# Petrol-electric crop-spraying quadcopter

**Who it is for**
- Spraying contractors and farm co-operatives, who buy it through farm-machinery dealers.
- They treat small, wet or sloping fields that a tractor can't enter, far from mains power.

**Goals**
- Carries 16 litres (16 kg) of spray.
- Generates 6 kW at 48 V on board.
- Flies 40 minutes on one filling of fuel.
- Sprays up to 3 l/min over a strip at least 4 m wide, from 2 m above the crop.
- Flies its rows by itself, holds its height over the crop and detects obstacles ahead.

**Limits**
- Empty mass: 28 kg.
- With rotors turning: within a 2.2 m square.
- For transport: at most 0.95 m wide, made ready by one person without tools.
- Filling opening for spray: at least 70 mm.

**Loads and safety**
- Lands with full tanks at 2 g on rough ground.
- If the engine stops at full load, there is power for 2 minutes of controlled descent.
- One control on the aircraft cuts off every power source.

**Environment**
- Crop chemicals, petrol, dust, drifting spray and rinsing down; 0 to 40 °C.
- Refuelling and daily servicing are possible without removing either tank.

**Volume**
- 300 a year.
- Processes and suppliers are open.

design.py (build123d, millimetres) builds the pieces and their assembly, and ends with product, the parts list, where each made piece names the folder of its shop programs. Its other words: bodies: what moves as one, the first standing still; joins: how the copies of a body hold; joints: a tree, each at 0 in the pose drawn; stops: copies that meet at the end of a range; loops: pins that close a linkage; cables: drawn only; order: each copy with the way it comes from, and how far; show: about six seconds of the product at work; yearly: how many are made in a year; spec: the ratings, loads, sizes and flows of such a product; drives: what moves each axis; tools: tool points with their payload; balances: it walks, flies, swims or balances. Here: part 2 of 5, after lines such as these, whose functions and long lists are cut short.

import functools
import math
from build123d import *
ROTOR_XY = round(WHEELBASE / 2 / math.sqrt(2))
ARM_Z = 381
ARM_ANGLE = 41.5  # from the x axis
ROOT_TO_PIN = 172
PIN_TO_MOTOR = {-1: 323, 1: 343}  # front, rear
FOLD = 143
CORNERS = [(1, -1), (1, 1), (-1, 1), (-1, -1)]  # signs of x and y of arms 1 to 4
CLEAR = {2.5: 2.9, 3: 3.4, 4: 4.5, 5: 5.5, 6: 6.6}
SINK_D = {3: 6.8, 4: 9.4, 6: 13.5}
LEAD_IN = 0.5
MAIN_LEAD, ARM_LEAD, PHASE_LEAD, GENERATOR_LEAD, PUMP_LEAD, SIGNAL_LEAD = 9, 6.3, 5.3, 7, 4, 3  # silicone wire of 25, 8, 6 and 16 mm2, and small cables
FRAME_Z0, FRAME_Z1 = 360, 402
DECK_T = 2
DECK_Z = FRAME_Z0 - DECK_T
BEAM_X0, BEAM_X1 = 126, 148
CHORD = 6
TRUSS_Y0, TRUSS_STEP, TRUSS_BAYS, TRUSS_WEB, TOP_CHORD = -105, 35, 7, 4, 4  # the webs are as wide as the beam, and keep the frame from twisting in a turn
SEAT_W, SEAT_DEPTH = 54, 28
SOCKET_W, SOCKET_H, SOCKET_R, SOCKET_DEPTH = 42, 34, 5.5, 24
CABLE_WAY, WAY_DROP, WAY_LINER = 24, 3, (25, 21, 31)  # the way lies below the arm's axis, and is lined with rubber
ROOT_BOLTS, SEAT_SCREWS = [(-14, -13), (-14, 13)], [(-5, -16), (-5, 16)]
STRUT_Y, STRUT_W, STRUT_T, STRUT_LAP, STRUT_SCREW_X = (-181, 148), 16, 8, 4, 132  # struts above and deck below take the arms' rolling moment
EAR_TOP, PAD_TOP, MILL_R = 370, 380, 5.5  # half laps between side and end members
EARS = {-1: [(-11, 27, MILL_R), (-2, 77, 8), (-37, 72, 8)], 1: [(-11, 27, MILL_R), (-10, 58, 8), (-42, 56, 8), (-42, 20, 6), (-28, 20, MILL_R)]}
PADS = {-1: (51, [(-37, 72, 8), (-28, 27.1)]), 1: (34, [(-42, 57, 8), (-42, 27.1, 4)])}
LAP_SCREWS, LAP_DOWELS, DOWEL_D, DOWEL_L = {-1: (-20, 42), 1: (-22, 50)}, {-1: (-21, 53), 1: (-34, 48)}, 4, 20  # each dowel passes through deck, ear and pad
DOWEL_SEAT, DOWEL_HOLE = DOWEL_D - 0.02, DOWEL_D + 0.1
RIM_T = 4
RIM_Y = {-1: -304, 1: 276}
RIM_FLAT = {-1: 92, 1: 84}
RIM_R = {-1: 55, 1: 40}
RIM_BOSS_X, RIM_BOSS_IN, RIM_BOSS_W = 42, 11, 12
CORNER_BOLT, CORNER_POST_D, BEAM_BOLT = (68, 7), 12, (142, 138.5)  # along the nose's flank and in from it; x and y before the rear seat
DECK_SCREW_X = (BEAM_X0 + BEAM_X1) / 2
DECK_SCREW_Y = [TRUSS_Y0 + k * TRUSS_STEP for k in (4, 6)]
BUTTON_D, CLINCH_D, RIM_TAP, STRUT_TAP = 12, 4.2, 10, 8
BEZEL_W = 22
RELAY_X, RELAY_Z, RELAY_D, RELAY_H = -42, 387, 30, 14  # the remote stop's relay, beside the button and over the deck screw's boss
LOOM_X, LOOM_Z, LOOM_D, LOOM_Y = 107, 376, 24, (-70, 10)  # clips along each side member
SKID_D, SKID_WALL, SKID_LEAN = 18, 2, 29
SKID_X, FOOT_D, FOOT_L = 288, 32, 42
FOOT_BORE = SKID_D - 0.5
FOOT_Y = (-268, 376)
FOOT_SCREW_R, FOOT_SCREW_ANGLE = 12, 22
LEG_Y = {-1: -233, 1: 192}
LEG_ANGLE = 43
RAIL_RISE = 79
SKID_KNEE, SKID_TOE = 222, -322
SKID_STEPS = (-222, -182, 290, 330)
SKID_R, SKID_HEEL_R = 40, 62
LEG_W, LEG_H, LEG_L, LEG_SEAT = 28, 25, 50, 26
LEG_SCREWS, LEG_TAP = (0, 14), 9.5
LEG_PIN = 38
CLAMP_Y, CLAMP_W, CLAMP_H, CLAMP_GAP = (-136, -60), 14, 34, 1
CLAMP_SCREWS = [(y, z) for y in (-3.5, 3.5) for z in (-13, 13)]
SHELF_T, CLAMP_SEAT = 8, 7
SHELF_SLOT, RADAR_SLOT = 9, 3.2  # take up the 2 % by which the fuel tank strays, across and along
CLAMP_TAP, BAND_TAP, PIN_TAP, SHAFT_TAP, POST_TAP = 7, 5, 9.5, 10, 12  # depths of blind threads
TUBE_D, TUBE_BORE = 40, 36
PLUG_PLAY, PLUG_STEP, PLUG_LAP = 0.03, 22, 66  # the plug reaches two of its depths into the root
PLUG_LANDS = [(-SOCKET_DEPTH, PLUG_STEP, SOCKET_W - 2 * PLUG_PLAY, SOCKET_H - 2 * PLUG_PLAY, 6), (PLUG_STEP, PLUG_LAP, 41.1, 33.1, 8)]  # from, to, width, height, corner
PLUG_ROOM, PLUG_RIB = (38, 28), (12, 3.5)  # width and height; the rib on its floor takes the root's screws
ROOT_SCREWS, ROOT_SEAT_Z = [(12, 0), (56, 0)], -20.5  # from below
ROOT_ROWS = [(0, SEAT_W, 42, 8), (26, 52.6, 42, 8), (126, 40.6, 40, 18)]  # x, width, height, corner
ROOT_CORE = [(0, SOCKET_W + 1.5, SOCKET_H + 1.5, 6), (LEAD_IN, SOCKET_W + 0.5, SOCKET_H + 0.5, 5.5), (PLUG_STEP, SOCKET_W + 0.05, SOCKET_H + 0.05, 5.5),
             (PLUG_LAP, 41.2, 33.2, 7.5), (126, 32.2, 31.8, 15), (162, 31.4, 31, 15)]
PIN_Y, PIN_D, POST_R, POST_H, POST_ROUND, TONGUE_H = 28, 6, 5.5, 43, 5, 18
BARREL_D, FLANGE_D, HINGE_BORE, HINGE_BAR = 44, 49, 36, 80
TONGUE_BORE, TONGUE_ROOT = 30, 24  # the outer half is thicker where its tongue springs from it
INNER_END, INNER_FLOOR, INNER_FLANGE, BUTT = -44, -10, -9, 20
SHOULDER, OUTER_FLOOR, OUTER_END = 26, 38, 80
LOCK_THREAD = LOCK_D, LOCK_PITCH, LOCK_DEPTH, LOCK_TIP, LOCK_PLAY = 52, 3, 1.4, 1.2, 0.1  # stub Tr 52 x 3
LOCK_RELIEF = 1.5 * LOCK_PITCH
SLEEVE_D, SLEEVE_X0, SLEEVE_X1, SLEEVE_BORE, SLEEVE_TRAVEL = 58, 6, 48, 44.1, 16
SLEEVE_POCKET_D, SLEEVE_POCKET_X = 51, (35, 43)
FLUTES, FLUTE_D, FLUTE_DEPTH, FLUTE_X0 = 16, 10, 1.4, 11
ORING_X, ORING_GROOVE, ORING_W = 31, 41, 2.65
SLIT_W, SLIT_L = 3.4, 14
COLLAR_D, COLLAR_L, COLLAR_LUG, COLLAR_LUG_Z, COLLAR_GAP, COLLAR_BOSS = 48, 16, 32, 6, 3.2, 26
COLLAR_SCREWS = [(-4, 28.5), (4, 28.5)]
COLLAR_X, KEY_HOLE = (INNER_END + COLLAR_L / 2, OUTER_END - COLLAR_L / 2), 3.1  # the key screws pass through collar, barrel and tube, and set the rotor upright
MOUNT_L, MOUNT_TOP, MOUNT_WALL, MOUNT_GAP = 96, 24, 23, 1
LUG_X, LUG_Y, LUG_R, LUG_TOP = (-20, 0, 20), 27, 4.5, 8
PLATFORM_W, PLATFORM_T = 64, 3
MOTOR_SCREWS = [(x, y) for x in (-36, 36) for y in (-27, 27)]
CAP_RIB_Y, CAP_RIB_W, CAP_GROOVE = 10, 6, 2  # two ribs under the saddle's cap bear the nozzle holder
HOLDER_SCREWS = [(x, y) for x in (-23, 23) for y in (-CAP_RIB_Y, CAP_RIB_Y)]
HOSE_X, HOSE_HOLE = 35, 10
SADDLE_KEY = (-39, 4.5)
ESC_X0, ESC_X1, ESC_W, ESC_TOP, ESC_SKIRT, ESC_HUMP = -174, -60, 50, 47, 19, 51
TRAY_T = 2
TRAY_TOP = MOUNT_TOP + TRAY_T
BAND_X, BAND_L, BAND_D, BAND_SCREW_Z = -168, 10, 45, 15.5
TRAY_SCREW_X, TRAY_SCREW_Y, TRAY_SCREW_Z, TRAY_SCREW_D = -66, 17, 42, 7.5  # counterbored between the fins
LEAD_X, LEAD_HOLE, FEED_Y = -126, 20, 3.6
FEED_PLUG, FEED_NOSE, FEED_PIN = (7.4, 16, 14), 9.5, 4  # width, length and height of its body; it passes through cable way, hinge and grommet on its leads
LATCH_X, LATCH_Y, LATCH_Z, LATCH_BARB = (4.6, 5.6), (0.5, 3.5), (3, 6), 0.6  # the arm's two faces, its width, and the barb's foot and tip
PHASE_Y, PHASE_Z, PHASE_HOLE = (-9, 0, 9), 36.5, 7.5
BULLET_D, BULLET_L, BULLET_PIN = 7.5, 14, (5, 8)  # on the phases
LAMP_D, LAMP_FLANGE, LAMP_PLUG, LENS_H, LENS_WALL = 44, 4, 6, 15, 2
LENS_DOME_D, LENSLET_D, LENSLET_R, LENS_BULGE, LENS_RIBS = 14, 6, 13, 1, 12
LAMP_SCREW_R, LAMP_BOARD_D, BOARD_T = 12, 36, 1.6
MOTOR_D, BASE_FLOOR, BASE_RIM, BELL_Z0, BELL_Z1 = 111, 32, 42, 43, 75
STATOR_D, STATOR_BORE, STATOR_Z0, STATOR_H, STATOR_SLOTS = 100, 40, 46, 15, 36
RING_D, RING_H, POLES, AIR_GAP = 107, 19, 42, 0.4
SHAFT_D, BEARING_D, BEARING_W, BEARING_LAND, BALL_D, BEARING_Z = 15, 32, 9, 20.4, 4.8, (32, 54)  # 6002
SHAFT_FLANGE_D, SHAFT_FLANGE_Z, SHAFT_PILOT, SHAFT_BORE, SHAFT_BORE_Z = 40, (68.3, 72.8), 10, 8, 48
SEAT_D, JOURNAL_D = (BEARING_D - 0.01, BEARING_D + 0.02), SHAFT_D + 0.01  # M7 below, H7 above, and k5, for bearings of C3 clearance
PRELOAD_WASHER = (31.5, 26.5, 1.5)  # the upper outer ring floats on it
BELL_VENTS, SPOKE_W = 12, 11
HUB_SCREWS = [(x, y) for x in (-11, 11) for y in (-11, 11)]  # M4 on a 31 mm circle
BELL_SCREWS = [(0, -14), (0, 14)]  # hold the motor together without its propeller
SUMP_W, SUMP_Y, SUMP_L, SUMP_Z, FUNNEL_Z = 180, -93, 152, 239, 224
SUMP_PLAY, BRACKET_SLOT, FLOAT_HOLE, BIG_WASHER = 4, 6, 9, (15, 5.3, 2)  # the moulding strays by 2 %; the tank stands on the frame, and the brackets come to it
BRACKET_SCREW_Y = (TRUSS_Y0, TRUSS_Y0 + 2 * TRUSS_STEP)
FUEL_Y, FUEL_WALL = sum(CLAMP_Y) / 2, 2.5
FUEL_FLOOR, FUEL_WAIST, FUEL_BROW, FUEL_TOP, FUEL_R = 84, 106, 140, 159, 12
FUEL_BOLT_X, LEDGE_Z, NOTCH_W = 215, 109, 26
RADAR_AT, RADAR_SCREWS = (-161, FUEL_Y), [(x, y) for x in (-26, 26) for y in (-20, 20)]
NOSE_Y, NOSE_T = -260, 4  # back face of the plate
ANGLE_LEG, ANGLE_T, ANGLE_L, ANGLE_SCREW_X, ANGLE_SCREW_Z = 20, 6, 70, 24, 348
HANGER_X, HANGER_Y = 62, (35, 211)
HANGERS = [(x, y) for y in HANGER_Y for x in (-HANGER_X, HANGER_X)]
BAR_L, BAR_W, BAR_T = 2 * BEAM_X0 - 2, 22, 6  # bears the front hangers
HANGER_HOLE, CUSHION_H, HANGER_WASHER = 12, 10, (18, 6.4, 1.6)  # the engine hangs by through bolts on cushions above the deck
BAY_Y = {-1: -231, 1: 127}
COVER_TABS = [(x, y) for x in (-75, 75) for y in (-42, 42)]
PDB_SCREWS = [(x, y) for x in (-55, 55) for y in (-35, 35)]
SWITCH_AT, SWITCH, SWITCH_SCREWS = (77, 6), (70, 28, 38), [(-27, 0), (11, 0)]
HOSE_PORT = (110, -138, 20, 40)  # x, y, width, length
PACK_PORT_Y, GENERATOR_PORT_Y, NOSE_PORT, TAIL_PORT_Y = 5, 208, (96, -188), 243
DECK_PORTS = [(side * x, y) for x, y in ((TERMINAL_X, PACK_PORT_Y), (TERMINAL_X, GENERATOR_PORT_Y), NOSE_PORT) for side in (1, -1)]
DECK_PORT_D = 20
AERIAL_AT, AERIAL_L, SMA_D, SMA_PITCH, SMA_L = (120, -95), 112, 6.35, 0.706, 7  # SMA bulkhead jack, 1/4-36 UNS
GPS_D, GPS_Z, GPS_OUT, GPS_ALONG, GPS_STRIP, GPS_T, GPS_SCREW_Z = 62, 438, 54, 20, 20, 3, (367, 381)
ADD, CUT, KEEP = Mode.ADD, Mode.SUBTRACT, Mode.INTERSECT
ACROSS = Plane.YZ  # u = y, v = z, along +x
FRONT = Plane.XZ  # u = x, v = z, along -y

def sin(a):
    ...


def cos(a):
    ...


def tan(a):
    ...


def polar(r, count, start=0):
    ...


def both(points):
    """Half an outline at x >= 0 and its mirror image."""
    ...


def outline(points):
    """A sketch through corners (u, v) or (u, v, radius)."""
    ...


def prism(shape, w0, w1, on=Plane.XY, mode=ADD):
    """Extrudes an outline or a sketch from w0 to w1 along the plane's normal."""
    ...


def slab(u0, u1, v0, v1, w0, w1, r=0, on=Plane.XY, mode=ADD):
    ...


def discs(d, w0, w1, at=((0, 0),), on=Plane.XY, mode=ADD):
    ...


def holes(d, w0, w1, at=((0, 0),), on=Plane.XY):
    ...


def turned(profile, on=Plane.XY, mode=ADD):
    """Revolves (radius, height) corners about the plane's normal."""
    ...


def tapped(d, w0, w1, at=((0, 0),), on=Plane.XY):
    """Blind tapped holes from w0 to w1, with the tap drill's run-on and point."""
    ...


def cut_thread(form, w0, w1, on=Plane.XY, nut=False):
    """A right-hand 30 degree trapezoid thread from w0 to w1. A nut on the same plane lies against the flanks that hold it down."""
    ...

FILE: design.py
# ---------------------------------------------------------------- Frame
def seat(end, u, t, *radius):
    """A point near the right-hand arm seat at one end: u along the arm, t across it toward the end member."""
    back = PIN_TO_MOTOR[end] + ROOT_TO_PIN - u
    return (ROTOR_XY - back * cos(ARM_ANGLE) - t * sin(ARM_ANGLE), end * (ROTOR_XY - back * sin(ARM_ANGLE) + t * cos(ARM_ANGLE)), *radius)


def seat_plane(end):
    return Plane((*seat(end, 0, 0), ARM_Z), (-end * sin(ARM_ANGLE), cos(ARM_ANGLE), 0), (cos(ARM_ANGLE), end * sin(ARM_ANGLE), 0))


def way_middle(end):
    return (0, math.copysign(WAY_DROP, -seat_plane(end).y_dir.Z))


def rim(end, along, inset, *radius):
    """A point on an end member's flank, from its joint with the side member; along=None is its corner."""
    start = Vector(seat(end, 0, SEAT_W / 2))
    flank = Vector(RIM_FLAT[end], RIM_Y[end]) - start
    way = flank.normalized()
    if along is None:
        along = flank.length - inset * tan(way.get_angle(Vector(-1, 0)) / 2)
    point = start + way * along + Vector(-way.Y, way.X) * end * inset
    return (point.X, point.Y, *radius)


LEG_TOP = (DECK_Z - FOOT_D / 2) / cos(SKID_LEAN)  # up the skid's plane
LEG_X, RAIL_X, RAIL_Z = SKID_X - LEG_TOP * sin(SKID_LEAN), SKID_X - RAIL_RISE * sin(SKID_LEAN), FOOT_D / 2 + RAIL_RISE * cos(SKID_LEAN)
LEG_DIP = math.degrees(math.asin(cos(LEG_ANGLE) * cos(SKID_LEAN)))
LEG_FACE = Plane((0, 0, 0), (sin(LEG_DIP), 0, cos(LEG_DIP)), (cos(LEG_DIP), 0, -sin(LEG_DIP)))


def leg_plane(side, end):
    down = Vector(side * cos(LEG_ANGLE) * sin(SKID_LEAN), end * sin(LEG_ANGLE), -cos(LEG_ANGLE) * cos(SKID_LEAN))
    return Plane((side * LEG_X, LEG_Y[end], DECK_Z), Vector(0, 0, 1) - down * down.Z, down)


def leg_screws(side, end):
    return [tuple(leg_plane(side, end).from_local_coords(LEG_FACE.x_dir * s))[:2] for s in LEG_SCREWS]


def side_outline(with_ears):
    halves = []
    for end in (-1, 1):
        w = SEAT_W / 2
        meets = (BEAM_X1 - seat(end, 0, -w)[0]) / cos(ARM_ANGLE)
        joins = (seat(end, -SEAT_DEPTH, 0)[0] - BEAM_X0) / sin(ARM_ANGLE)
        ear = [seat(end, *corner) for corner in EARS[end]] if with_ears else []
        back = [] if with_ears and end > 0 else [seat(end, -SEAT_DEPTH, w)]
        halves.append([seat(end, meets, -w, 8), seat(end, 0, -w), seat(end, 0, w), *ear, *back, seat(end, -SEAT_DEPTH, joins, MILL_R)])
    return [*halves[0], *reversed(halves[1])]


TRUSS_WINDOWS = [[(y - TRUSS_STEP + TRUSS_WEB, base, 3.2), (y + TRUSS_STEP - TRUSS_WEB, base, 3.2), (y, apex, 3.2)] for k in range(TRUSS_BAYS)
                 for y, base, apex in [(TRUSS_Y0 + k * TRUSS_STEP, *((FRAME_Z0 + CHORD, FRAME_Z1 - TOP_CHORD), (FRAME_Z1 - TOP_CHORD, FRAME_Z0 + CHORD))[k % 2])]]
CHORD_SCREWS = [(DECK_SCREW_X, y) for y in (*BRACKET_SCREW_Y, *DECK_SCREW_Y)]
WAY_DEPTH = {-1: 58, 1: 48}
LAP_Z, STRUT_SCREWS = FRAME_Z1 - STRUT_LAP, [(STRUT_SCREW_X, y) for y in STRUT_Y]


def countersunk(at, z0, z1, d=4):
    turned([(0, z0), (CLEAR[d] / 2, z0), (CLEAR[d] / 2, z1 - (SINK_D[d] - CLEAR[d]) / 2), (SINK_D[d] / 2, z1), (0, z1)], Plane((*at, 0)), CUT)


def in_laps(places, end, sides=(1, -1)):
    return [(side * x, y) for side in sides for x, y in [seat(end, *places[end])]]


def rounded(width, height, r):
    return outline([(u, v, r) for u, v in both([(width / 2, -height / 2), (width / 2, height / 2)])])


def strut_outline(play):
    with BuildSketch(mode=Mode.PRIVATE) as sketch:
        SlotCenterToCenter(2 * STRUT_SCREW_X, STRUT_W + 2 * play)
    return sketch.sketch.face()


def make_side_member():
    with BuildPart() as member:
        prism(side_outline(True), FRAME_Z0, EAR_TOP)
        prism(side_outline(False), EAR_TOP, FRAME_Z1)
        for window in TRUSS_WINDOWS:
            prism(window, BEAM_X0 - 1, BEAM_X1 + 1, ACROSS, CUT)
        countersunk(BEAM_BOLT, FRAME_Z0, FRAME_Z1)
        for end in (-1, 1):
            slab(-SOCKET_W / 2, SOCKET_W / 2, -SOCKET_H / 2, SOCKET_H / 2, -SOCKET_DEPTH, 0, SOCKET_R, seat_plane(end), CUT)
            loft([seat_plane(end).offset(out - LEAD_IN) * rounded(SOCKET_W + 2 * out, SOCKET_H + 2 * out, SOCKET_R + out) for out in (0, LEAD_IN)], mode=CUT)
            holes(CABLE_WAY, -WAY_DEPTH[end], 0, [way_middle(end)], seat_plane(end))
            holes(CLEAR[5], FRAME_Z0, EAR_TOP, leg_screws(1, end))
            holes(4, FRAME_Z0, EAR_TOP, in_laps(LAP_SCREWS, end, [1]))
            holes(DOWEL_SEAT, FRAME_Z0, EAR_TOP, in_laps(LAP_DOWELS, end, [1]))
            for bolt in ROOT_BOLTS:
                countersunk(seat(end, *bolt), FRAME_Z0, FRAME_Z1)
            for screw in SEAT_SCREWS:
                countersunk(seat(end, *screw), ARM_Z, FRAME_Z1, 3)
        for y in STRUT_Y:
            prism(Pos(0, y) * strut_outline(0.1), LAP_Z, FRAME_Z1, mode=CUT)
        tapped(4, LAP_Z, LAP_Z - STRUT_TAP, STRUT_SCREWS)
        holes(4, FRAME_Z0, FRAME_Z0 + CHORD, CHORD_SCREWS)
    return member.part


def make_cross_strut():
    """Its shoulders bear on the side members' inner faces; z = 0 is its top."""
    with BuildPart() as strut:
        prism(strut_outline(0), -STRUT_LAP, 0)
        slab(-BEAM_X0, BEAM_X0, -STRUT_W / 2, STRUT_W / 2, -STRUT_T, -STRUT_LAP)
        for side in (-1, 1):
            countersunk((side * STRUT_SCREW_X, 0), -STRUT_LAP, 0)
    return strut.part


def make_hanger_bar():
    with BuildPart() as bar:
        slab(-BAR_L / 2, BAR_L / 2, -BAR_W / 2, BAR_W / 2, 0, BAR_T)
        holes(HANGER_HOLE, 0, BAR_T, [(-HANGER_X, 0), (HANGER_X, 0)])
    return bar.part


LINER_FLANGE = 1.5


def make_way_liner():
    """Its flange stops on the pocket's floor, inside the plug."""
    with BuildPart() as liner:
        outside, bore, length = WAY_LINER
        turned([(0, 0), (outside / 2, 0), (outside / 2, length - 3), (outside / 2 - 1, length), (0, length)])
        slab(-6, 13, -16, 16, -LINER_FLANGE, 0, 2)
        holes(bore, -LINER_FLANGE, length)
    return liner.part


def make_loom_clip():
    with BuildPart() as clip:
        slab(-10, 10, -10, 10, 0, 3, 2)
        discs(LOOM_D + 3, -3, 3, [(0, LOOM_Z - FRAME_Z0)], FRONT)
        holes(LOOM_D, -3, 3, [(0, LOOM_Z - FRAME_Z0)], FRONT)
    return clip.part


def make_left_side_member():
    with BuildPart() as member:
        add(mirror(make_side_member(), Plane.YZ, mode=Mode.PRIVATE))
    return member.part


def rim_screws(end):
    return [(x, RIM_Y[end] - end * RIM_BOSS_IN) for x in (-RIM_BOSS_X, RIM_BOSS_X)]


def gps_plane():
    """On the tail member's right flank: x outward, z up."""
    foot = Vector(rim(1, GPS_ALONG, 0))
    return Plane(foot, Vector(rim(1, GPS_ALONG, -1)) - foot, (0, 0, 1))


CORNER_BOLTS = [(side * x, y) for side in (1, -1) for x, y in [rim(-1, *CORNER_BOLT)]]


def rim_outline(outside, inside, posts):
    """The wall between two half outlines, with round posts blended into it."""
    with BuildSketch(mode=Mode.PRIVATE) as wall:
        add(outline([*both(outside), *reversed(both(inside))]))
        for at in posts:
            with Locations(at):
                Circle(CORNER_POST_D / 2)
            fillet([v for v in vertices() if abs(math.dist((v.X, v.Y), at) - CORNER_POST_D / 2) < 0.01], MILL_R + 1)
    return wall.sketch.face()


def make_end_member(end):
    with BuildPart() as member:
        inner_y, boss_y = RIM_Y[end] - end * RIM_T, RIM_Y[end] - end * (RIM_BOSS_IN + RIM_BOSS_W / 2)
        x0, x1 = RIM_BOSS_X - RIM_BOSS_W / 2, RIM_BOSS_X + RIM_BOSS_W / 2
        start, across = Vector(rim(end, 0, 0)), Vector(seat(end, 0, 1)) - Vector(seat(end, 0, 0))
        skew = -(Vector(rim(end, 0, 1)) - start).dot(across) / (Vector(rim(end, 1, 0)) - start).dot(across)
        outside, posts = [rim(end, 0, 0), rim(end, None, 0, RIM_R[end])], CORNER_BOLTS * (end < 0)
        butt, corner = rim(end, RIM_T * skew, RIM_T), rim(end, None, RIM_T, RIM_R[end] - RIM_T)
        boss = [(x1, inner_y, MILL_R), (x1, boss_y, MILL_R), (x0, boss_y, MILL_R), (x0, inner_y, MILL_R)]
        pad = [*[seat(end, *p) for p in reversed(PADS[end][1])], rim(end, PADS[end][0], RIM_T, MILL_R)]
        for inside, z0, z1 in (([butt, corner, *boss], FRAME_Z0, EAR_TOP), ([butt, *pad, corner, *boss], EAR_TOP, PAD_TOP), ([butt, corner], PAD_TOP, FRAME_Z1)):
            prism(rim_outline(outside, inside, posts), z0, z1)
        for at in posts:
            countersunk(at, FRAME_Z0, FRAME_Z1)
        holes(CLEAR[5], EAR_TOP, PAD_TOP, [*leg_screws(1, end), *leg_screws(-1, end)])
        holes(CLEAR[4], EAR_TOP, PAD_TOP, in_laps(LAP_SCREWS, end))
        holes(DOWEL_HOLE, EAR_TOP, PAD_TOP, in_laps(LAP_DOWELS, end))
        tapped(4, FRAME_Z0, FRAME_Z0 + RIM_TAP, rim_screws(end))
        if end > 0:
            holes(BUTTON_D, -RIM_Y[1], RIM_T - RIM_Y[1], [(0, ARM_Z), (RELAY_X, RELAY_Z)], FRONT)
            holes(3, -RIM_T - 1, 0, [(0, z) for z in GPS_SCREW_Z], Plane(gps_plane().location * ACROSS.location))
    return member.part


COVER_SCREWS = [(u, y + v) for y in BAY_Y.values() for u, v in COVER_TABS]
ANGLE_SCREWS = [(x, NOSE_Y + 13) for x in (-ANGLE_SCREW_X, ANGLE_SCREW_X)]
PDB_POSTS = [(x, BAY_Y[1] + y) for x, y in PDB_SCREWS]
ROOT_BOLT_AT = [(side * x, y) for side, end in CORNERS for x, y in (seat(end, *bolt) for bolt in ROOT_BOLTS)]
SEAT_SCREW_AT = [(side * x, y) for side, end in CORNERS for x, y in (seat(end, *screw) for screw in SEAT_SCREWS)]
LAP_SCREW_AT, DOWEL_AT = ([at for side, end in CORNERS for at in in_laps(places, end, [side])] for places in (LAP_SCREWS, LAP_DOWELS))
SWITCH_SCREW_AT = [(SWITCH_AT[0] + x, SWITCH_AT[1] + y) for x, y in SWITCH_SCREWS]
AERIALS = [(side * AERIAL_AT[0], AERIAL_AT[1]) for side in (1, -1)]
LEG_SCREW_AT = [at for corner in CORNERS for at in leg_screws(*corner)]
DECK_SCREW_AT = [*[(side * DECK_SCREW_X, y) for side in (1, -1) for y in DECK_SCREW_Y], *rim_screws(-1), *rim_screws(1)]
STRUT_SCREW_AT = [(side * x, y) for x, y in STRUT_SCREWS for side in (1, -1)]
BRACKET_SCREW_AT = [(side * DECK_SCREW_X, y) for side in (-1, 1) for y in BRACKET_SCREW_Y]  # the last holds the cleat too
RIM_BOLT_AT = [*CORNER_BOLTS, *[(side * BEAM_BOLT[0], BEAM_BOLT[1]) for side in (1, -1)]]


def make_deck():
    with BuildPart() as deck:
        w = SEAT_W / 2
        half = [[rim(end, None, 1.5, RIM_R[end] - 1.5), seat(end, -1.5, w), seat(end, -1.5, 1.5 - w, 3), (BEAM_X1 - 1.5, end * 155, 8)] for end in (-1, 1)]
        prism(both([*half[0], *reversed(half[1])]), 0, DECK_T)
        prism(Pos(0, SUMP_Y) * rounded(SUMP_W + 2 * SUMP_PLAY, SUMP_L + 2 * SUMP_PLAY, 16), 0, DECK_T, mode=CUT)
        prism(Pos(0, TAIL_PORT_Y) * rounded(90, 22, 10), 0, DECK_T, mode=CUT)
        for side in (-1, 1):
            slab(side * 84, side * 114, 54, 130, 0, DECK_T, 10, mode=CUT)  # air for the blowers
            x, y, w, length = HOSE_PORT
            slab(side * x - w / 2, side * x + w / 2, y - length / 2, y + length / 2, 0, DECK_T, 9, mode=CUT)
        for d, at in ((CLEAR[4], [*ROOT_BOLT_AT, *RIM_BOLT_AT, *DECK_SCREW_AT, *BRACKET_SCREW_AT, *ANGLE_SCREWS, *SWITCH_SCREW_AT]), (CLEAR[5], LEG_SCREW_AT), (HANGER_HOLE, HANGERS),
                      (CLINCH_D, [*COVER_SCREWS, *PDB_POSTS]), (DOWEL_HOLE, DOWEL_AT), (DECK_PORT_D, DECK_PORTS), (CLEAR[6], AERIALS)):
            holes(d, 0, DECK_T, at)
    return deck.part


def make_stop_button():
    with BuildPart() as button:
        turned([(0, -20), (4.5, -20), (4.5, -12), (BUTTON_D / 2, -12), (BUTTON_D / 2, 0), (9, 0), (9, 2), (4.5, 3), (4.5, 4), (0, 4)])
        prism(rounded(BEZEL_W, BEZEL_W, 2), 0, 1.5)
    return button.part


def make_stop_relay():
    """Its receiver and reset button lie in the plastic head, outside the frame."""
    with BuildPart() as relay:
        turned([(0, -12), (BUTTON_D / 2, -12), (BUTTON_D / 2, 0), (RELAY_D / 2, 0), (RELAY_D / 2, RELAY_H, 2), (5, RELAY_H), (5, RELAY_H + 1.5), (0, RELAY_H + 1.5)])
    return relay.part


# ---------------------------------------------------------------- Landing gear
def skid_corners():
    """The skid's centre line in its plane: along y, up the plane, bend radius."""
    def leg(end, height):
        return (LEG_Y[end] + end * (LEG_TOP - height) * tan(LEG_ANGLE), height)
    top = LEG_TOP - LEG_SEAT * cos(LEG_ANGLE)
    steps = [(y, height, SKID_R) for y, height in zip(SKID_STEPS, (0, RAIL_RISE, RAIL_RISE, 0))]
    return [leg(-1, top), (*leg(-1, SKID_KNEE), SKID_R), (SKID_TOE, 0, SKID_R), *steps, (*leg(1, 0), SKID_HEEL_R), leg(1, top)]


def skid_plane(side):
    return Plane((side * SKID_X, 0, FOOT_D / 2), (0, 1, 0), (cos(SKID_LEAN), 0, side * sin(SKID_LEAN)))


def skid_holes(side):
    """The cross holes' planes in the skid's own frame."""
    return [Plane(skid_plane(side).location.inverse() * leg_plane(side, end).location * Pos(0, 0, LEG_PIN) * FRONT.location) for end in (-1, 1)]


FOOT_SCREWS = [Rot(0, 0, a) * ACROSS.location for a in (-FOOT_SCREW_ANGLE, FOOT_SCREW_ANGLE)]


def feet(side):
    return [Pos(side * SKID_X, y, FOOT_D / 2) * Rot(0, 0, 90 - 90 * side) * Rot(90, 0, 0) for y in FOOT_Y]


def foot_holes(side):
    """The planes of the feet's screws in the skid's own frame."""
    return [Plane(skid_plane(side).location.inverse() * foot * screw) for foot in feet(side) for screw in FOOT_SCREWS]


def make_skid(side):
    corners = skid_corners()
    with BuildPart() as skid:
        with BuildLine() as path:
            Polyline(*[corner[:2] for corner in corners])
            for x, y, radius in corners[1:-1]:
                fillet(path.vertices().sort_by_distance((x, y, 0))[0], radius)
        with BuildSketch(Plane(corners[0], z_dir=Vector(corners[1][:2]) - Vector(corners[0]))):
            Circle(SKID_D / 2)
            Circle(SKID_D / 2 - SKID_WALL, mode=CUT)
        sweep(path=path.wire())
        for plane in skid_holes(side):
            holes(CLEAR[4], -SKID_D, SKID_D, on=plane)
        for plane in foot_holes(side):
            holes(3, 0, SKID_D, on=plane)
    return skid.part


def make_leg_socket():
    with BuildPart() as socket:
        slab(-LEG_H / 2, LEG_H / 2, -LEG_W / 2, LEG_W / 2, -LEG_H, LEG_L)
        split(bisect_by=LEG_FACE, keep=Keep.BOTTOM)
        turned([(0, LEG_SEAT), (SKID_D / 2 + 0.1, LEG_SEAT), (SKID_D / 2 + 0.1, LEG_L - 0.6), (SKID_D / 2 + 0.7, LEG_L), (0, LEG_L)], mode=CUT)
        tapped(5, 0, -LEG_TAP, [(s, 0) for s in LEG_SCREWS], LEG_FACE)
        holes(CLEAR[4], -LEG_W, LEG_W, [(0, LEG_PIN)], FRONT)
    return socket.part


def make_foot():
    with BuildPart() as foot:
        r, end = FOOT_D / 2, FOOT_L / 2
        half = [(FOOT_BORE / 2, end), (r - 4, end), (r - 0.3, end - 3), (r - 0.3, end - 5), (r - 1.6, end - 6.5), (r - 1.6, 8), (r, 7)]
        turned([*half, *[(u, -z) for u, z in reversed(half)]])
        for screw in FOOT_SCREWS:
            turned([(0, 0), (CLEAR[3] / 2, 0), (CLEAR[3] / 2, FOOT_SCREW_R), (3.3, FOOT_SCREW_R), (3.6, r), (0, r)], Plane(screw), CUT)
    return foot.part


SHELF_TOP = FUEL_FLOOR - RAIL_Z


def make_tank_clamp():
    with BuildPart() as clamp:
        x, h, reach = -CLAMP_GAP / 2, CLAMP_H / 2, FUEL_BOLT_X - 12 - RAIL_X
        prism([(x, h), (-10, h, 2), (-13.5, SHELF_TOP, 3.2), (reach, SHELF_TOP), (reach, SHELF_TOP - SHELF_T), (-16, SHELF_TOP - SHELF_T, 3.2), (-10, -h, 2), (x, -h)], -CLAMP_W / 2, CLAMP_W / 2, FRONT)
        holes(SKID_D, -CLAMP_W, CLAMP_W, on=FRONT)
        with BuildSketch(), Locations((FUEL_BOLT_X - RAIL_X, 0)):
            SlotCenterToCenter(SHELF_SLOT, CLEAR[5])
        extrude(amount=h, both=True, mode=CUT)
        tapped(3, x, x - CLAMP_TAP, CLAMP_SCREWS, ACROSS)
    return clamp.part


def make_clamp_cap():
    with BuildPart() as cap:
        half = [(CLAMP_GAP / 2, CLAMP_H / 2), (CLAMP_SEAT, CLAMP_H / 2), (CLAMP_SEAT, 9, 3.2), (12, 4, 4)]
        prism([*half, *[(x, -z, *r) for x, z, *r in reversed(half)]], -CLAMP_W / 2, CLAMP_W / 2, FRONT)
        holes(SKID_D, -CLAMP_W, CLAMP_W, on=FRONT)
        holes(CLEAR[3], 0, CLAMP_SEAT, CLAMP_SCREWS, ACROSS)
    return cap.part


def make_radar_plate():
    with BuildPart() as plate:
        bolt_x, bolt_y = -FUEL_BOLT_X - RADAR_AT[0], CLAMP_Y[1] - FUEL_Y
        prism([(bolt_x - 9, -bolt_y - 9, 6), (bolt_x + 12, -bolt_y - 9, 6), (36, -28, 6), (36, 28, 6), (bolt_x + 12, bolt_y + 9, 6), (bolt_x - 9, bolt_y + 9, 6)], 0, DECK_T)
        holes(CLEAR[5], 0, DECK_T, [(bolt_x, -bolt_y)])
        with BuildSketch(), Locations((bolt_x, bolt_y)):
            SlotCenterToCenter(RADAR_SLOT, CLEAR[5], rotation=90)
        extrude(amount=DECK_T, mode=CUT)
        holes(CLEAR[3], 0, DECK_T, RADAR_SCREWS)
        holes(28, 0, DECK_T)
    return plate.part


def make_height_radar():
    with BuildPart() as radar:
        slab(-36, 36, -30, 30, -14, 0, 6)
        chamfer(edges().group_by(Axis.Z)[0], 1.5)
        prism((rounded(74, 62, 7) - rounded(67, 55, 3.5)).face(), -6, -4, mode=CUT)  # waist between base and radome
        holes(3, -7, 0, RADAR_SCREWS)
    return radar.part

# ---------------------------------------------------------------- Arm and folding joint
ROOT_END = ROOT_TO_PIN + INNER_FLOOR
ROOT_KEY = (ROOT_TO_PIN + COLLAR_X[0], 0)


def root_core():
    with BuildPart() as core:
        loft([ACROSS.offset(x) * rounded(*size) for x, *size in ROOT_CORE], ruled=True)
    return core.part


def root_skin():
    with BuildPart() as skin:
        loft([ACROSS.offset(x) * outline(both([(w / 2 - 0.3, -h / 2, r), (w / 2, 0), (w / 2 - 0.3, h / 2, r)])) for x, w, h, r in ROOT_ROWS], ruled=True)
        discs(TUBE_D - 0.1, ROOT_ROWS[-1][0], ROOT_END, on=ACROSS)
    return skin.part


def make_arm_root():
    with BuildPart() as root:
        add(root_skin())
        add(root_core(), mode=CUT)
        holes(CLEAR[5], ROOT_SEAT_Z, 0, ROOT_SCREWS)
        holes(11, -SOCKET_H, ROOT_SEAT_Z, ROOT_SCREWS)
        holes(KEY_HOLE, 0, TUBE_D, [ROOT_KEY])
    return root.part


def plug_room():
    (w, h), (rib_w, rib_h) = PLUG_ROOM, PLUG_RIB
    return outline(both([(rib_w / 2 - 1, rib_h - h / 2, 1.5), (rib_w / 2 + 1, -h / 2, 1.5), (w / 2, -h / 2, 6), (w / 2, h / 2, 6)]))


def make_root_plug():
    """Milled to a close fit in the frame; bonded and screwed in the root, which it loads with 3 MPa at full thrust."""
    with BuildPart() as plug:
        for x0, x1, *size in PLUG_LANDS:
            prism(rounded(*size), x0, x1, ACROSS)
        for end in (0, -1):
            chamfer(edges().group_by(Axis.X)[end], LEAD_IN)
        prism(plug_room(), -SOCKET_DEPTH, PLUG_LAP, ACROSS, CUT)
        holes(CLEAR[4], -SOCKET_H, SOCKET_H, ROOT_BOLTS)
        holes(3, 0, SOCKET_H, SEAT_SCREWS)
        holes(5, -SOCKET_H, 0, ROOT_SCREWS)
    return plug.part


def slits(mouth, way):
    """Two slits in a socket's mouth, which the collar draws shut."""
    for side in (-1, 1):
        slab(mouth, mouth + way * SLIT_L, side * (TUBE_D / 2 - 1), side * (BARREL_D / 2 + 1), -SLIT_W / 2, SLIT_W / 2, mode=CUT)


INNER_OUTSIDE = [(BARREL_D / 2 - 0.5, INNER_END), (BARREL_D / 2, INNER_END + 0.5), (BARREL_D / 2, INNER_FLANGE), (FLANGE_D / 2, INNER_FLANGE), (FLANGE_D / 2, POST_R + LOCK_RELIEF),
                 (LOCK_D / 2, POST_R + LOCK_RELIEF), (LOCK_D / 2, BUTT - 1.6), (LOCK_D / 2 - 1.6, BUTT)]
INNER_INSIDE = [(TUBE_D / 2 + 0.5, INNER_END), (TUBE_D / 2, INNER_END + 0.5), (TUBE_D / 2, INNER_FLOOR), (HINGE_BORE / 2, INNER_FLOOR), (HINGE_BORE / 2, BUTT)]
SLOT_FLOOR = -POST_R - 0.5


def make_inner_hinge():
    with BuildPart() as hinge:
        with BuildSketch(ACROSS):
            Circle(FLANGE_D / 2)
            Rectangle(PIN_Y + POST_R, POST_H, align=(Align.MIN, Align.CENTER))
            fillet(vertices().filter_by_position(Axis.X, 1, FLANGE_D / 2), 6.5)
        extrude(amount=POST_R, both=True)
        prism([(-POST_R, -30), (POST_R, -30), (POST_R, PIN_Y + POST_R, POST_ROUND), (-POST_R, PIN_Y + POST_R, POST_ROUND)], -30, 30, mode=KEEP)
        holes(FLANGE_D - 2, -POST_R, POST_R, on=ACROSS)
        with BuildPart():
            turned([*INNER_OUTSIDE, *reversed(INNER_INSIDE)], ACROSS)
            cut_thread(LOCK_THREAD, POST_R + LOCK_RELIEF, BUTT, ACROSS)
        slab(0, 40, -TONGUE_H / 2, TONGUE_H / 2, SLOT_FLOOR, BUTT, on=ACROSS, mode=CUT)
        holes(PIN_D, -POST_H, POST_H, [(0, PIN_Y)])
        holes(KEY_HOLE, -BARREL_D, BARREL_D, [(COLLAR_X[0], 0)])
        slits(INNER_END, 1)
    return hinge.part


OUTER_OUTSIDE = [(BARREL_D / 2 - 0.5, OUTER_END), (BARREL_D / 2, OUTER_END - 0.5), (BARREL_D / 2, SHOULDER), (FLANGE_D / 2, SHOULDER), (FLANGE_D / 2, POST_R), (HINGE_BAR / 2, POST_R), (HINGE_BAR / 2, -POST_R)]
OUTER_INSIDE = [(TUBE_D / 2 + 0.5, OUTER_END), (TUBE_D / 2, OUTER_END - 0.5), (TUBE_D / 2, OUTER_FLOOR), (HINGE_BORE / 2, OUTER_FLOOR), (HINGE_BORE / 2, TONGUE_ROOT),
                (TONGUE_BORE / 2, TONGUE_ROOT), (TONGUE_BORE / 2, -POST_R)]
TONGUE_Z = TONGUE_H / 2 - 0.05


def heel(reach):
    """A point of the heel's face, which lands on the inner half's flange when the arm is folded."""
    drop = FLANGE_D / 2 - PIN_Y
    return (-reach * cos(FOLD) + drop * sin(FOLD), PIN_Y + reach * sin(FOLD) + drop * cos(FOLD))


def make_outer_hinge():
    with BuildPart() as hinge:
        turned([*OUTER_OUTSIDE, *reversed(OUTER_INSIDE)], ACROSS)
        with BuildPart(mode=KEEP):
            crest = PIN_Y + POST_R
            notch = (crest - heel(0)[1]) / sin(FOLD)
            prism([(BUTT, 0), (BUTT, PIN_Y), (POST_R, PIN_Y), (POST_R, crest + 1), heel(8.5), (*heel(notch), 3.1), (-POST_R, crest, POST_R - 0.2), (-POST_R, 0)], -TONGUE_Z, TONGUE_Z)
            discs(HINGE_BAR, BUTT, OUTER_END, on=ACROSS)
        turned([(ORING_GROOVE / 2, ORING_X), (BARREL_D, ORING_X), (BARREL_D, ORING_X + ORING_W), (ORING_GROOVE / 2, ORING_X + ORING_W)], ACROSS, CUT)
        holes(PIN_D, -POST_H, POST_H, [(0, PIN_Y)])
        holes(KEY_HOLE, -BARREL_D, BARREL_D, [(COLLAR_X[1], 0)])
        slits(OUTER_END, -1)
        for side in (-1, 1):  # leads the tongue into the fork
            prism([(-POST_R, side * (TONGUE_Z - LEAD_IN)), (LEAD_IN - POST_R, side * TONGUE_Z), (-POST_R, side * TONGUE_Z)], -HINGE_BAR, 0, FRONT, CUT)
    return hinge.part


SLEEVE_OUTSIDE = [(SLEEVE_D / 2 - 0.5, SLEEVE_X0), (SLEEVE_D / 2, SLEEVE_X0 + 0.5), (SLEEVE_D / 2, SLEEVE_X1 - 6), (SLEEVE_D / 2 - 4, SLEEVE_X1)]
FLUTE_AT = polar(SLEEVE_D / 2 + FLUTE_D / 2 - FLUTE_DEPTH, FLUTES)
SLEEVE_CREST, SLEEVE_ROOM, SLEEVE_RELIEF = LOCK_D / 2 - LOCK_DEPTH + LOCK_PLAY, LOCK_D / 2 + 0.2, SHOULDER - LOCK_RELIEF
SLEEVE_RUN_OUT = SLEEVE_ROOM - SLEEVE_CREST  # 45 degrees into the relief, which blunts the thread's end


def make_lock_sleeve():
    with BuildPart() as sleeve:
        turned([*SLEEVE_OUTSIDE, (SLEEVE_BORE / 2, SLEEVE_X1), (SLEEVE_BORE / 2, SHOULDER + 0.5), (SLEEVE_BORE / 2 + 0.5, SHOULDER), (SLEEVE_ROOM, SHOULDER),
                (SLEEVE_ROOM, SLEEVE_RELIEF), (SLEEVE_CREST, SLEEVE_RELIEF - SLEEVE_RUN_OUT), (SLEEVE_CREST, SLEEVE_X0 + 1.6), (SLEEVE_CREST + 1.6, SLEEVE_X0)])
        holes(SLEEVE_POCKET_D, *SLEEVE_POCKET_X)
        cut_thread(LOCK_THREAD, SLEEVE_X0, SLEEVE_RELIEF, nut=True)
        holes(FLUTE_D, FLUTE_X0, SLEEVE_X1, FLUTE_AT)
    return sleeve.part


PIN_TOP = POST_H + 0.1
PIN_PROFILE = [(PIN_D / 2 - 0.32, PIN_TOP), (PIN_D / 2 - 0.02, PIN_TOP - 0.3), (PIN_D / 2 - 0.02, 0), (4.5, 0), (4.5, -2)]
PIN_FLATS = 8  # for the spanner that holds it against its screw


def make_hinge_pin():
    with BuildPart() as pin:
        turned([(0, PIN_TOP), *PIN_PROFILE, (0, -2)])
        tapped(4, PIN_TOP, PIN_TOP - PIN_TAP)
        for side in (-1, 1):
            slab(side * PIN_FLATS / 2, side * PIN_FLATS, -PIN_D, PIN_D, PIN_PROFILE[-1][1], 0, mode=CUT)
    return pin.part


def make_collar():
    with BuildPart() as collar:
        with BuildSketch(ACROSS):
            Circle(COLLAR_D / 2)
            Rectangle(COLLAR_LUG, 2 * COLLAR_LUG_Z, align=(Align.MIN, Align.CENTER))
            Rectangle(8, COLLAR_BOSS, align=(Align.CENTER, Align.MIN))
            fillet([v for v in vertices() if abs(math.hypot(v.X, v.Y) - COLLAR_D / 2) < 0.01 and abs(v.Y) > 1], 2.6)
            Circle(BARREL_D / 2, mode=CUT)
            Rectangle(COLLAR_LUG, COLLAR_GAP, align=(Align.MIN, Align.CENTER), mode=CUT)
        extrude(amount=COLLAR_L / 2, both=True)
        holes(CLEAR[3], 0, COLLAR_LUG_Z, COLLAR_SCREWS)
        holes(3, -COLLAR_LUG_Z, 0, COLLAR_SCREWS)
        holes(3, 0, COLLAR_BOSS)
    return collar.part


def make_arm_tube(end):
    with BuildPart() as tube:
        discs(TUBE_D - 0.06, OUTER_FLOOR - PIN_TO_MOTOR[end], MOUNT_L / 2, on=ACROSS)
        holes(TUBE_BORE, -PIN_TO_MOTOR[end], MOUNT_L, on=ACROSS)
        holes(LEAD_HOLE, 0, TUBE_D, [(LEAD_X, 0)])
        holes(HOSE_HOLE, -TUBE_D, 0, [(HOSE_X, 0)])
        holes(KEY_HOLE, 0, TUBE_D, [(COLLAR_X[1] - PIN_TO_MOTOR[end], 0)])
        holes(KEY_HOLE, -TUBE_D, TUBE_D, [SADDLE_KEY], FRONT)
    return tube.part


# ---------------------------------------------------------------- Arm end
LUGS = [(x, y) for x in LUG_X for y in (-LUG_Y, LUG_Y)]


def mount_section(upper):
    """The extruded section of the saddle or of its cap, which is the lower half turned over."""
    if upper:
        back = [(15, 18, 1), (15, MOUNT_TOP - PLATFORM_T, 1), (PLATFORM_W / 2, MOUNT_TOP - PLATFORM_T, 0.5), (PLATFORM_W / 2, MOUNT_TOP, 0.5)]
    else:
        inner, outer = CAP_RIB_Y - CAP_RIB_W / 2, CAP_RIB_Y + CAP_RIB_W / 2
        back = [(outer, 19, 1), (outer, MOUNT_TOP, 0.5), (inner, MOUNT_TOP, 0.5), (inner, MOUNT_TOP - CAP_GROOVE, 1)]
    with BuildSketch(mode=Mode.PRIVATE) as section:
        add(outline(both([(LUG_Y + LUG_R, MOUNT_GAP), (LUG_Y + LUG_R, LUG_TOP), (MOUNT_WALL, LUG_TOP), *back])))
        Circle((TUBE_D - 0.06) / 2, mode=CUT)
    return section.sketch.face()


def lug_outline():
    side = [(MOUNT_WALL, -MOUNT_L / 2)]
    for x in LUG_X:
        side += [(MOUNT_WALL, x - LUG_R, 3.2), (LUG_Y + LUG_R, x - LUG_R, LUG_R - 0.1), (LUG_Y + LUG_R, x + LUG_R, LUG_R - 0.1), (MOUNT_WALL, x + LUG_R, 3.2)]
    return [(v, u, *r) for u, v, *r in both([*side, (MOUNT_WALL, MOUNT_L / 2)])]


def make_mount_half(upper):
    with BuildPart() as mount:
        prism(mount_section(upper), -MOUNT_L / 2, MOUNT_L / 2, ACROSS)
        with BuildPart(mode=KEEP):
            prism(lug_outline(), 0, LUG_TOP + 1)
            slab(-MOUNT_L, MOUNT_L, -PLATFORM_W, PLATFORM_W, LUG_TOP + 1, MOUNT_TOP)
        holes(4 if upper else CLEAR[4], 0, LUG_TOP, LUGS)
        if upper:
            holes(CLEAR[4], LUG_TOP + 1, MOUNT_TOP, MOTOR_SCREWS)
            holes(3, -MOUNT_WALL, MOUNT_WALL, [SADDLE_KEY], FRONT)
        else:
            holes(3, 0, MOUNT_TOP, HOLDER_SCREWS)
            holes(HOSE_HOLE, 0, MOUNT_TOP, [(HOSE_X, 0)])
    return mount.part


BAND_SCREW, EAR_Z = (BAND_X, BAND_SCREW_Z), BAND_SCREW_Z - 4.5
TRAY_SCREWS = [(TRAY_SCREW_X, -TRAY_SCREW_Y), (TRAY_SCREW_X, TRAY_SCREW_Y)]
PHASE_ROOM = 13.5  # half the width of the channel for the phase plugs
ESC_ROOF, ESC_ROOM, FIN_FLOOR = ESC_TOP - 6, (LEAD_X - 36, LEAD_X + 36, 20), ESC_TOP - 4
ESC_FIN_Y, ESC_SLOPE, ESC_BEVEL = [4.4 * k for k in range(-4, 5)], 8, 3
HUMP_X, HUMP_W = (ESC_X0 + 10, ESC_X0 + 42), 42
SKIRT_IN = BAND_D / 2 + 0.05
ESC_RELIEFS = [(LEAD_X - 29, LEAD_X + 29, SKIRT_IN), (ESC_X0 + 2.5, LEAD_X, 14.5), (ESC_ROOM[1] + 3, TRAY_SCREW_X - 5, SKIRT_IN)]  # from, to, half width; they leave the controller its four corners
HUMP_ROOM, HUMP_ROOF = (HUMP_X[0] + 3, HUMP_X[1] - 3, 14.5), ESC_HUMP - 2
CONTROLLER, THERMAL_PAD, THERMAL_PAD_X = (71.6, 39.6, 14), (40, 36, 1.2), LEAD_X + 15  # the pad lies under the fins, squeezed to 1 mm
GROMMET_FLANGE, GROMMET_RECESS = 1.5, 1.3


def make_controller_tray():
    with BuildPart() as tray:
        side = [(BAND_D / 2, ESC_X0, 2), (BAND_D / 2, ESC_X1 + 2, 3), (PLATFORM_W / 2, -MOUNT_L / 2, 3), (PLATFORM_W / 2, MOUNT_L / 2, 3)]
        prism([(v, u, r) for u, v, r in both(side)], 0, TRAY_T)
        holes(CLEAR[4], 0, TRAY_T, MOTOR_SCREWS)
        holes(CLINCH_D, 0, TRAY_T, TRAY_SCREWS)
        holes(LEAD_HOLE, 0, TRAY_T, [(LEAD_X, 0)])
        prism(rounded(52, PLATFORM_W - 10, 6), 0, TRAY_T, mode=CUT)
    return tray.part


def make_controller_housing():
    """A finned cover, which lifts off the controller and its plugs."""
    with BuildPart() as housing:
        w = ESC_W / 2
        prism(both([(w, EAR_Z), (w, ESC_TOP - ESC_BEVEL), (w - ESC_BEVEL, ESC_TOP), (HUMP_W / 2, ESC_TOP), (HUMP_W / 2, ESC_HUMP)]), ESC_X0, ESC_X1, ACROSS)
        prism([(ESC_X0, ESC_HUMP - ESC_SLOPE), (ESC_X0 + ESC_SLOPE, ESC_HUMP), (ESC_X0, ESC_HUMP)], -w, w, FRONT, CUT)
        slab(HUMP_X[1], ESC_X1, -w, w, ESC_TOP, ESC_HUMP, mode=CUT)
        slab(2 * BAND_X - ESC_X0, ESC_X1, -w, w, EAR_Z, ESC_SKIRT, mode=CUT)
        slab(ESC_X0, ESC_X1, -SKIRT_IN, SKIRT_IN, EAR_Z, TRAY_TOP, mode=CUT)
        for x0, x1, y in (ESC_ROOM, *ESC_RELIEFS):
            slab(x0, x1, -y, y, TRAY_TOP, ESC_ROOF, MILL_R, mode=CUT)
        slab(LEAD_X, ESC_X1, -PHASE_ROOM, PHASE_ROOM, TRAY_TOP, ESC_ROOF, mode=CUT)
        slab(*HUMP_ROOM[:2], -HUMP_ROOM[2], HUMP_ROOM[2], ESC_ROOF, HUMP_ROOF, MILL_R, mode=CUT)
        for y in ESC_FIN_Y:
            slab(HUMP_X[1] + 1, ESC_X1 + 2, y - 1.6, y + 1.6, FIN_FLOOR, ESC_HUMP, 1.55, mode=CUT)
            slab(ESC_X0 - 2, HUMP_X[0], y - 1.6, y + 1.6, FIN_FLOOR + 2, ESC_HUMP, 1.55, mode=CUT)
        holes(CLEAR[3], -w, w, [BAND_SCREW], FRONT)
        holes(CLEAR[3], TRAY_TOP, ESC_TOP, TRAY_SCREWS)
        holes(TRAY_SCREW_D, TRAY_SCREW_Z, ESC_TOP, TRAY_SCREWS)
    return housing.part


PHASE_FLANGE, PHASE_BUSH_L = 1.5, 4.5


def make_phase_bush():
    """Three bushes on one flange, which lies on z = 0."""
    with BuildPart() as bush:
        at = [(0, y) for y in PHASE_Y]
        slab(-5, 5, PHASE_Y[0] - 5, PHASE_Y[-1] + 5, -PHASE_FLANGE, 0, 4)
        discs(PHASE_HOLE + 0.3, 0, PHASE_BUSH_L, at)
        holes(PHASE_LEAD, -PHASE_FLANGE, PHASE_BUSH_L, at)
    return bush.part


def make_lead_grommet():
    """From the tray's top into the tube; its flange seals against the controller."""
    with BuildPart() as grommet:
        r, end = LEAD_HOLE / 2 + 0.15, TUBE_BORE / 2 - 2 - TRAY_TOP
        turned([(r - 1.4, end), (r, end), (r, 0), (r + 1.8, 0), (r + 1.8, GROMMET_FLANGE, 0.7), (r - 1.4, GROMMET_FLANGE, 0.7)])
    return grommet.part


FEED_POLES = [(0, -FEED_Y), (0, FEED_Y)]  # plus at the plug's square end, minus at its round one, on every arm
SIGNAL_SOCKET, LAMP_SOCKET = (-6.3, 0), (6.3, -2.6)


def feed_outline(less):
    """Square at one end and round at the other, so that it goes in one way only."""
    w, half = FEED_PLUG[0] / 2 - less, FEED_PLUG[1] / 2 - less
    return both([(w, -half, 1.3 - less), (w, half, w - 0.1)])


def make_controller():
    """Potted in its case, with sockets for supply, signal and lamp below and for the phases in its end; z = 0 is its underside."""
    with BuildPart() as controller:
        (length, width, height), (pin, depth) = CONTROLLER, BULLET_PIN
        mouth, (y0, y1) = Plane.XY.offset(GROMMET_RECESS), (LATCH_Y[0] - 0.1, LATCH_Y[1] + 0.1)
        prism(rounded(length, width, MILL_R), 0, height)
        holes(LEAD_HOLE + 5, 0, GROMMET_RECESS)
        prism(feed_outline(0.45), 0, FEED_NOSE + 0.3, mouth, CUT)
        discs(FEED_PIN, 1.5, FEED_NOSE + 0.3, FEED_POLES, mouth)
        for reach, z0, z1 in ((0.1, 0, LATCH_Z[0]), (LATCH_BARB + 0.2, LATCH_Z[0], LATCH_Z[1] + 0.5)):  # way for the latch, and the ledge that it catches
            slab(FEED_PLUG[0] / 2 - 1, LATCH_X[1] + reach, y0, y1, z0, z1, on=mouth, mode=CUT)
        holes(4, 0, depth, [SIGNAL_SOCKET, LAMP_SOCKET])
        holes(pin, length / 2 - depth - 0.5, length / 2, [(y, PHASE_Z - TRAY_TOP) for y in PHASE_Y], ACROSS)
    return controller.part


def make_feed_plug():
    """Its shoulder lies on z = 0, and its nose points up. A thumb on the latch's arm frees it."""
    with BuildPart() as plug:
        (width, _, height), (inner, outer), (catch, tip) = FEED_PLUG, LATCH_X, LATCH_Z
        prism(feed_outline(0), -height, 0)
        prism(feed_outline(0.5), 0, FEED_NOSE)
        chamfer(faces().sort_by(Axis.Z)[-1].edges(), 0.4)
        holes(FEED_PIN, 1, FEED_NOSE, FEED_POLES)
        prism([(width / 2 - 1, -height), (outer, -height, 1), (outer, catch), (outer + LATCH_BARB, catch), (outer - 0.3, tip), (inner, tip), (inner, 3 - height), (width / 2 - 1, 3 - height)],
              -LATCH_Y[1], -LATCH_Y[0], FRONT)
    return plug.part


def make_bullet_plug():
    """Its shoulder lies on z = 0, and its pin points down."""
    with BuildPart() as plug:
        (pin, depth), r = BULLET_PIN, BULLET_D / 2
        turned([(0, -depth), (pin / 2 - 0.6, -depth), (pin / 2, 1 - depth), (pin / 2, 0), (r, 0), (r, BULLET_L - 3), (r - 0.4, BULLET_L), (0, BULLET_L)])
    return plug.part


def make_controller_band():
    with BuildPart() as band:
        with BuildSketch(ACROSS):
            Circle(BAND_D / 2)
            Rectangle(BAND_D, MOUNT_TOP, align=(Align.CENTER, Align.MIN))
            Circle(TUBE_D / 2 + 0.03, mode=CUT)
        extrude(amount=BAND_L / 2, both=True)
        for side in (-1, 1):
            tapped(3, side * BAND_D / 2, side * (BAND_D / 2 - BAND_TAP), [(0, BAND_SCREW_Z)], FRONT)
    return band.part


LAMP_SCREWS = [(-LAMP_SCREW_R, 0), (LAMP_SCREW_R, 0)]
LAMP_OUTSIDE = [(TUBE_BORE / 2 - 0.55, -LAMP_FLANGE - LAMP_PLUG), (TUBE_BORE / 2 - 0.05, 0.5 - LAMP_FLANGE - LAMP_PLUG), (TUBE_BORE / 2 - 0.05, -LAMP_FLANGE), (LAMP_D / 2, -LAMP_FLANGE), (LAMP_D / 2, 0)]
LAMP_INSIDE = [(16, -LAMP_FLANGE - LAMP_PLUG), (16, -LAMP_FLANGE), (4, -LAMP_FLANGE), (4, 0)]
LENS_RIB_AT = polar(LAMP_D / 2 - 1.5, LENS_RIBS, 180 / LENS_RIBS)


def make_lamp_base():
    with BuildPart() as base:
        turned([*LAMP_OUTSIDE, *reversed(LAMP_INSIDE)])
        holes(3, -LAMP_FLANGE, 0, LAMP_SCREWS)
    return base.part


def make_lamp_board():
    with BuildPart() as board:
        discs(LAMP_BOARD_D, 0, BOARD_T)
        holes(3.2, 0, BOARD_T, LAMP_SCREWS)
    return board.part


def make_lamp_lens():
    with BuildPart() as lens:
        r = LAMP_D / 2 - 1
        turned([(r, 0), (r - 1, LENS_H, 3), (0, LENS_H), (0, LENS_H - LENS_WALL), (r - 1 - LENS_WALL, LENS_H - LENS_WALL, 1), (r - LENS_WALL, 0)])
        for x, y in LENS_RIB_AT:
            turned([(0, 0), (1.5, 0), (1.1, LENS_H - 3), (0, LENS_H - 3)], Plane((x, y, 0)))
        for d, at in ((LENS_DOME_D, (0, 0)), *[(LENSLET_D, at) for at in polar(LENSLET_R, 6, 30)]):
            turned([(0, 0), (d / 2, 0), (d / 4, LENS_BULGE, 0.6 * d), (0, LENS_BULGE)], Plane((*at, LENS_H)))
        for at in LAMP_SCREWS:
            turned([(0, BOARD_T), (3, BOARD_T), (3.25, LENS_H - 1), (0, LENS_H - 1)], Plane((*at, 0)))
            turned([(0, 0), (1.85, 0), (1.65, LENS_H), (0, LENS_H)], Plane((*at, 0)), CUT)
    return lens.part


# ---------------------------------------------------------------- Rotor drive
HUB_END, STATOR_SEAT_D, BASE_WALL = BEARING_Z[1] + BEARING_W, 42, 2.5
BASE_OUTSIDE = [(STATOR_BORE / 2 - 0.52, HUB_END), (STATOR_BORE / 2 - 0.02, HUB_END - 0.5), (STATOR_BORE / 2 - 0.02, STATOR_Z0), (STATOR_SEAT_D / 2, STATOR_Z0), (STATOR_SEAT_D / 2, BASE_RIM),
                (MOTOR_D / 2, BASE_RIM), (MOTOR_D / 2, TRAY_TOP + 1.5), (MOTOR_D / 2 - 1.5, TRAY_TOP)]
BASE_SEATS = [[(BEARING_D / 2 + 0.4, mouth), (d / 2, mouth + way * 0.4), (d / 2, floor), (14, floor)]
              for d, mouth, floor, way in ((SEAT_D[1], HUB_END, BEARING_Z[1] - PRELOAD_WASHER[2], -1), (SEAT_D[0], TRAY_TOP, BEARING_Z[0] + BEARING_W, 1))]
BASE_RINGS, BASE_RING_W, BASE_RING_D = (29, 32, 35, 38), 0.9, MOTOR_D - 0.8


def make_motor_base():
    with BuildPart() as base:
        turned([*BASE_OUTSIDE, *BASE_SEATS[1], *reversed(BASE_SEATS[0])])
        turned([(STATOR_SEAT_D / 2, BASE_FLOOR), (MOTOR_D / 2 - BASE_WALL, BASE_FLOOR), (MOTOR_D / 2 - BASE_WALL, BASE_RIM), (STATOR_SEAT_D / 2, BASE_RIM)], mode=CUT)
        for z in BASE_RINGS:
            turned([(BASE_RING_D / 2, z), (MOTOR_D, z), (MOTOR_D, z + BASE_RING_W), (BASE_RING_D / 2, z + BASE_RING_W)], mode=CUT)
        with BuildSketch(Plane.XY.offset(TRAY_TOP)):  # windows between four spokes, one to each screw
            Circle(MOTOR_D / 2 - BASE_WALL)
            Circle(STATOR_SEAT_D / 2, mode=CUT)
            for x, y in MOTOR_SCREWS[2:]:
                Rectangle(MOTOR_D, SPOKE_W, rotation=math.degrees(math.atan2(y, x)), mode=CUT)
            fillet([v for v in vertices() if abs(v.Y) > 1], MILL_R + 1)
        extrude(amount=BASE_FLOOR - TRAY_TOP, mode=CUT)
        holes(4, TRAY_TOP, BASE_FLOOR, MOTOR_SCREWS)
        holes(PHASE_HOLE, -MOTOR_D, -50, [(y, PHASE_Z) for y in PHASE_Y], ACROSS)
    return base.part


@functools.cache
def make_stator():
    with BuildPart() as stator:
        with BuildSketch():
            Circle(34)
            with PolarLocations(41, STATOR_SLOTS):
                Rectangle(16, 3)
            with PolarLocations(STATOR_D / 2 - 1.1, STATOR_SLOTS):
                Rectangle(1.9, 7)
            Circle(STATOR_BORE / 2, mode=CUT)
            with PolarLocations(26.5, 12):
                Circle(4, mode=CUT)
        extrude(amount=STATOR_H)
    return stator.part


def make_winding():
    with BuildPart() as winding:
        with PolarLocations(41, STATOR_SLOTS):
            with Locations((0, 0, STATOR_H / 2)):
                Box(12, 5.6, STATOR_H + 7)
                Box(12, 3, STATOR_H, mode=CUT)
        turned([(33, -4.5), (37, -4.5), (37, -2), (33, -2)])  # phase ring
    return winding.part


def make_magnet_ring():
    with BuildPart() as ring:
        with BuildSketch():
            Circle(RING_D / 2)
            Circle(RING_D / 2 - 1.4, mode=CUT)
            with PolarLocations(STATOR_D / 2 + AIR_GAP + 1, POLES):
                Rectangle(2, 6.2)
        extrude(amount=RING_H)
    return ring.part


BELL_OUTSIDE = [(26, BELL_Z1), (MOTOR_D / 2 - 0.6, BELL_Z1 - 1.2), (MOTOR_D / 2, BELL_Z1 - 1.8), (MOTOR_D / 2, BELL_Z0)]
BELL_INSIDE = [(RING_D / 2 + 0.32, BELL_Z0), (RING_D / 2 + 0.02, BELL_Z0 + 0.3), (RING_D / 2 + 0.02, BELL_Z0 + 1 + RING_H), (RING_D / 2 - 1, BELL_Z0 + 1 + RING_H),
               (RING_D / 2 - 1, SHAFT_FLANGE_Z[1] - 0.4), (26, SHAFT_FLANGE_Z[1])]
VENT_D, VENT_DEPTH, VENT_Z, VENT_H = 32, 6, 68.8, 3  # slots under the crown, with thin posts between them
VENT_AT_RIM = polar((MOTOR_D + VENT_D) / 2 - VENT_DEPTH, BELL_VENTS)


def make_motor_bell():
    with BuildPart() as bell:
        turned([*BELL_OUTSIDE, *BELL_INSIDE, (SHAFT_PILOT / 2, SHAFT_FLANGE_Z[1]), (SHAFT_PILOT / 2, BELL_Z1)])
        holes(VENT_D, VENT_Z, VENT_Z + VENT_H, VENT_AT_RIM)
        holes(CLEAR[4], SHAFT_FLANGE_Z[1], BELL_Z1, HUB_SCREWS)
        for at in BELL_SCREWS:
            countersunk(at, SHAFT_FLANGE_Z[1], BELL_Z1, 3)
    return bell.part


SHAFT_END, SHAFT_TOP = BEARING_Z[0] + 0.2, BELL_Z1 + 5
SHAFT_LOWER = [(SHAFT_D / 2 - 0.5, SHAFT_END), (JOURNAL_D / 2, SHAFT_END + 0.5), (JOURNAL_D / 2, HUB_END), (9.5, HUB_END), (9.5, SHAFT_FLANGE_Z[0]), (SHAFT_FLANGE_D / 2 - 0.5, SHAFT_FLANGE_Z[0])]
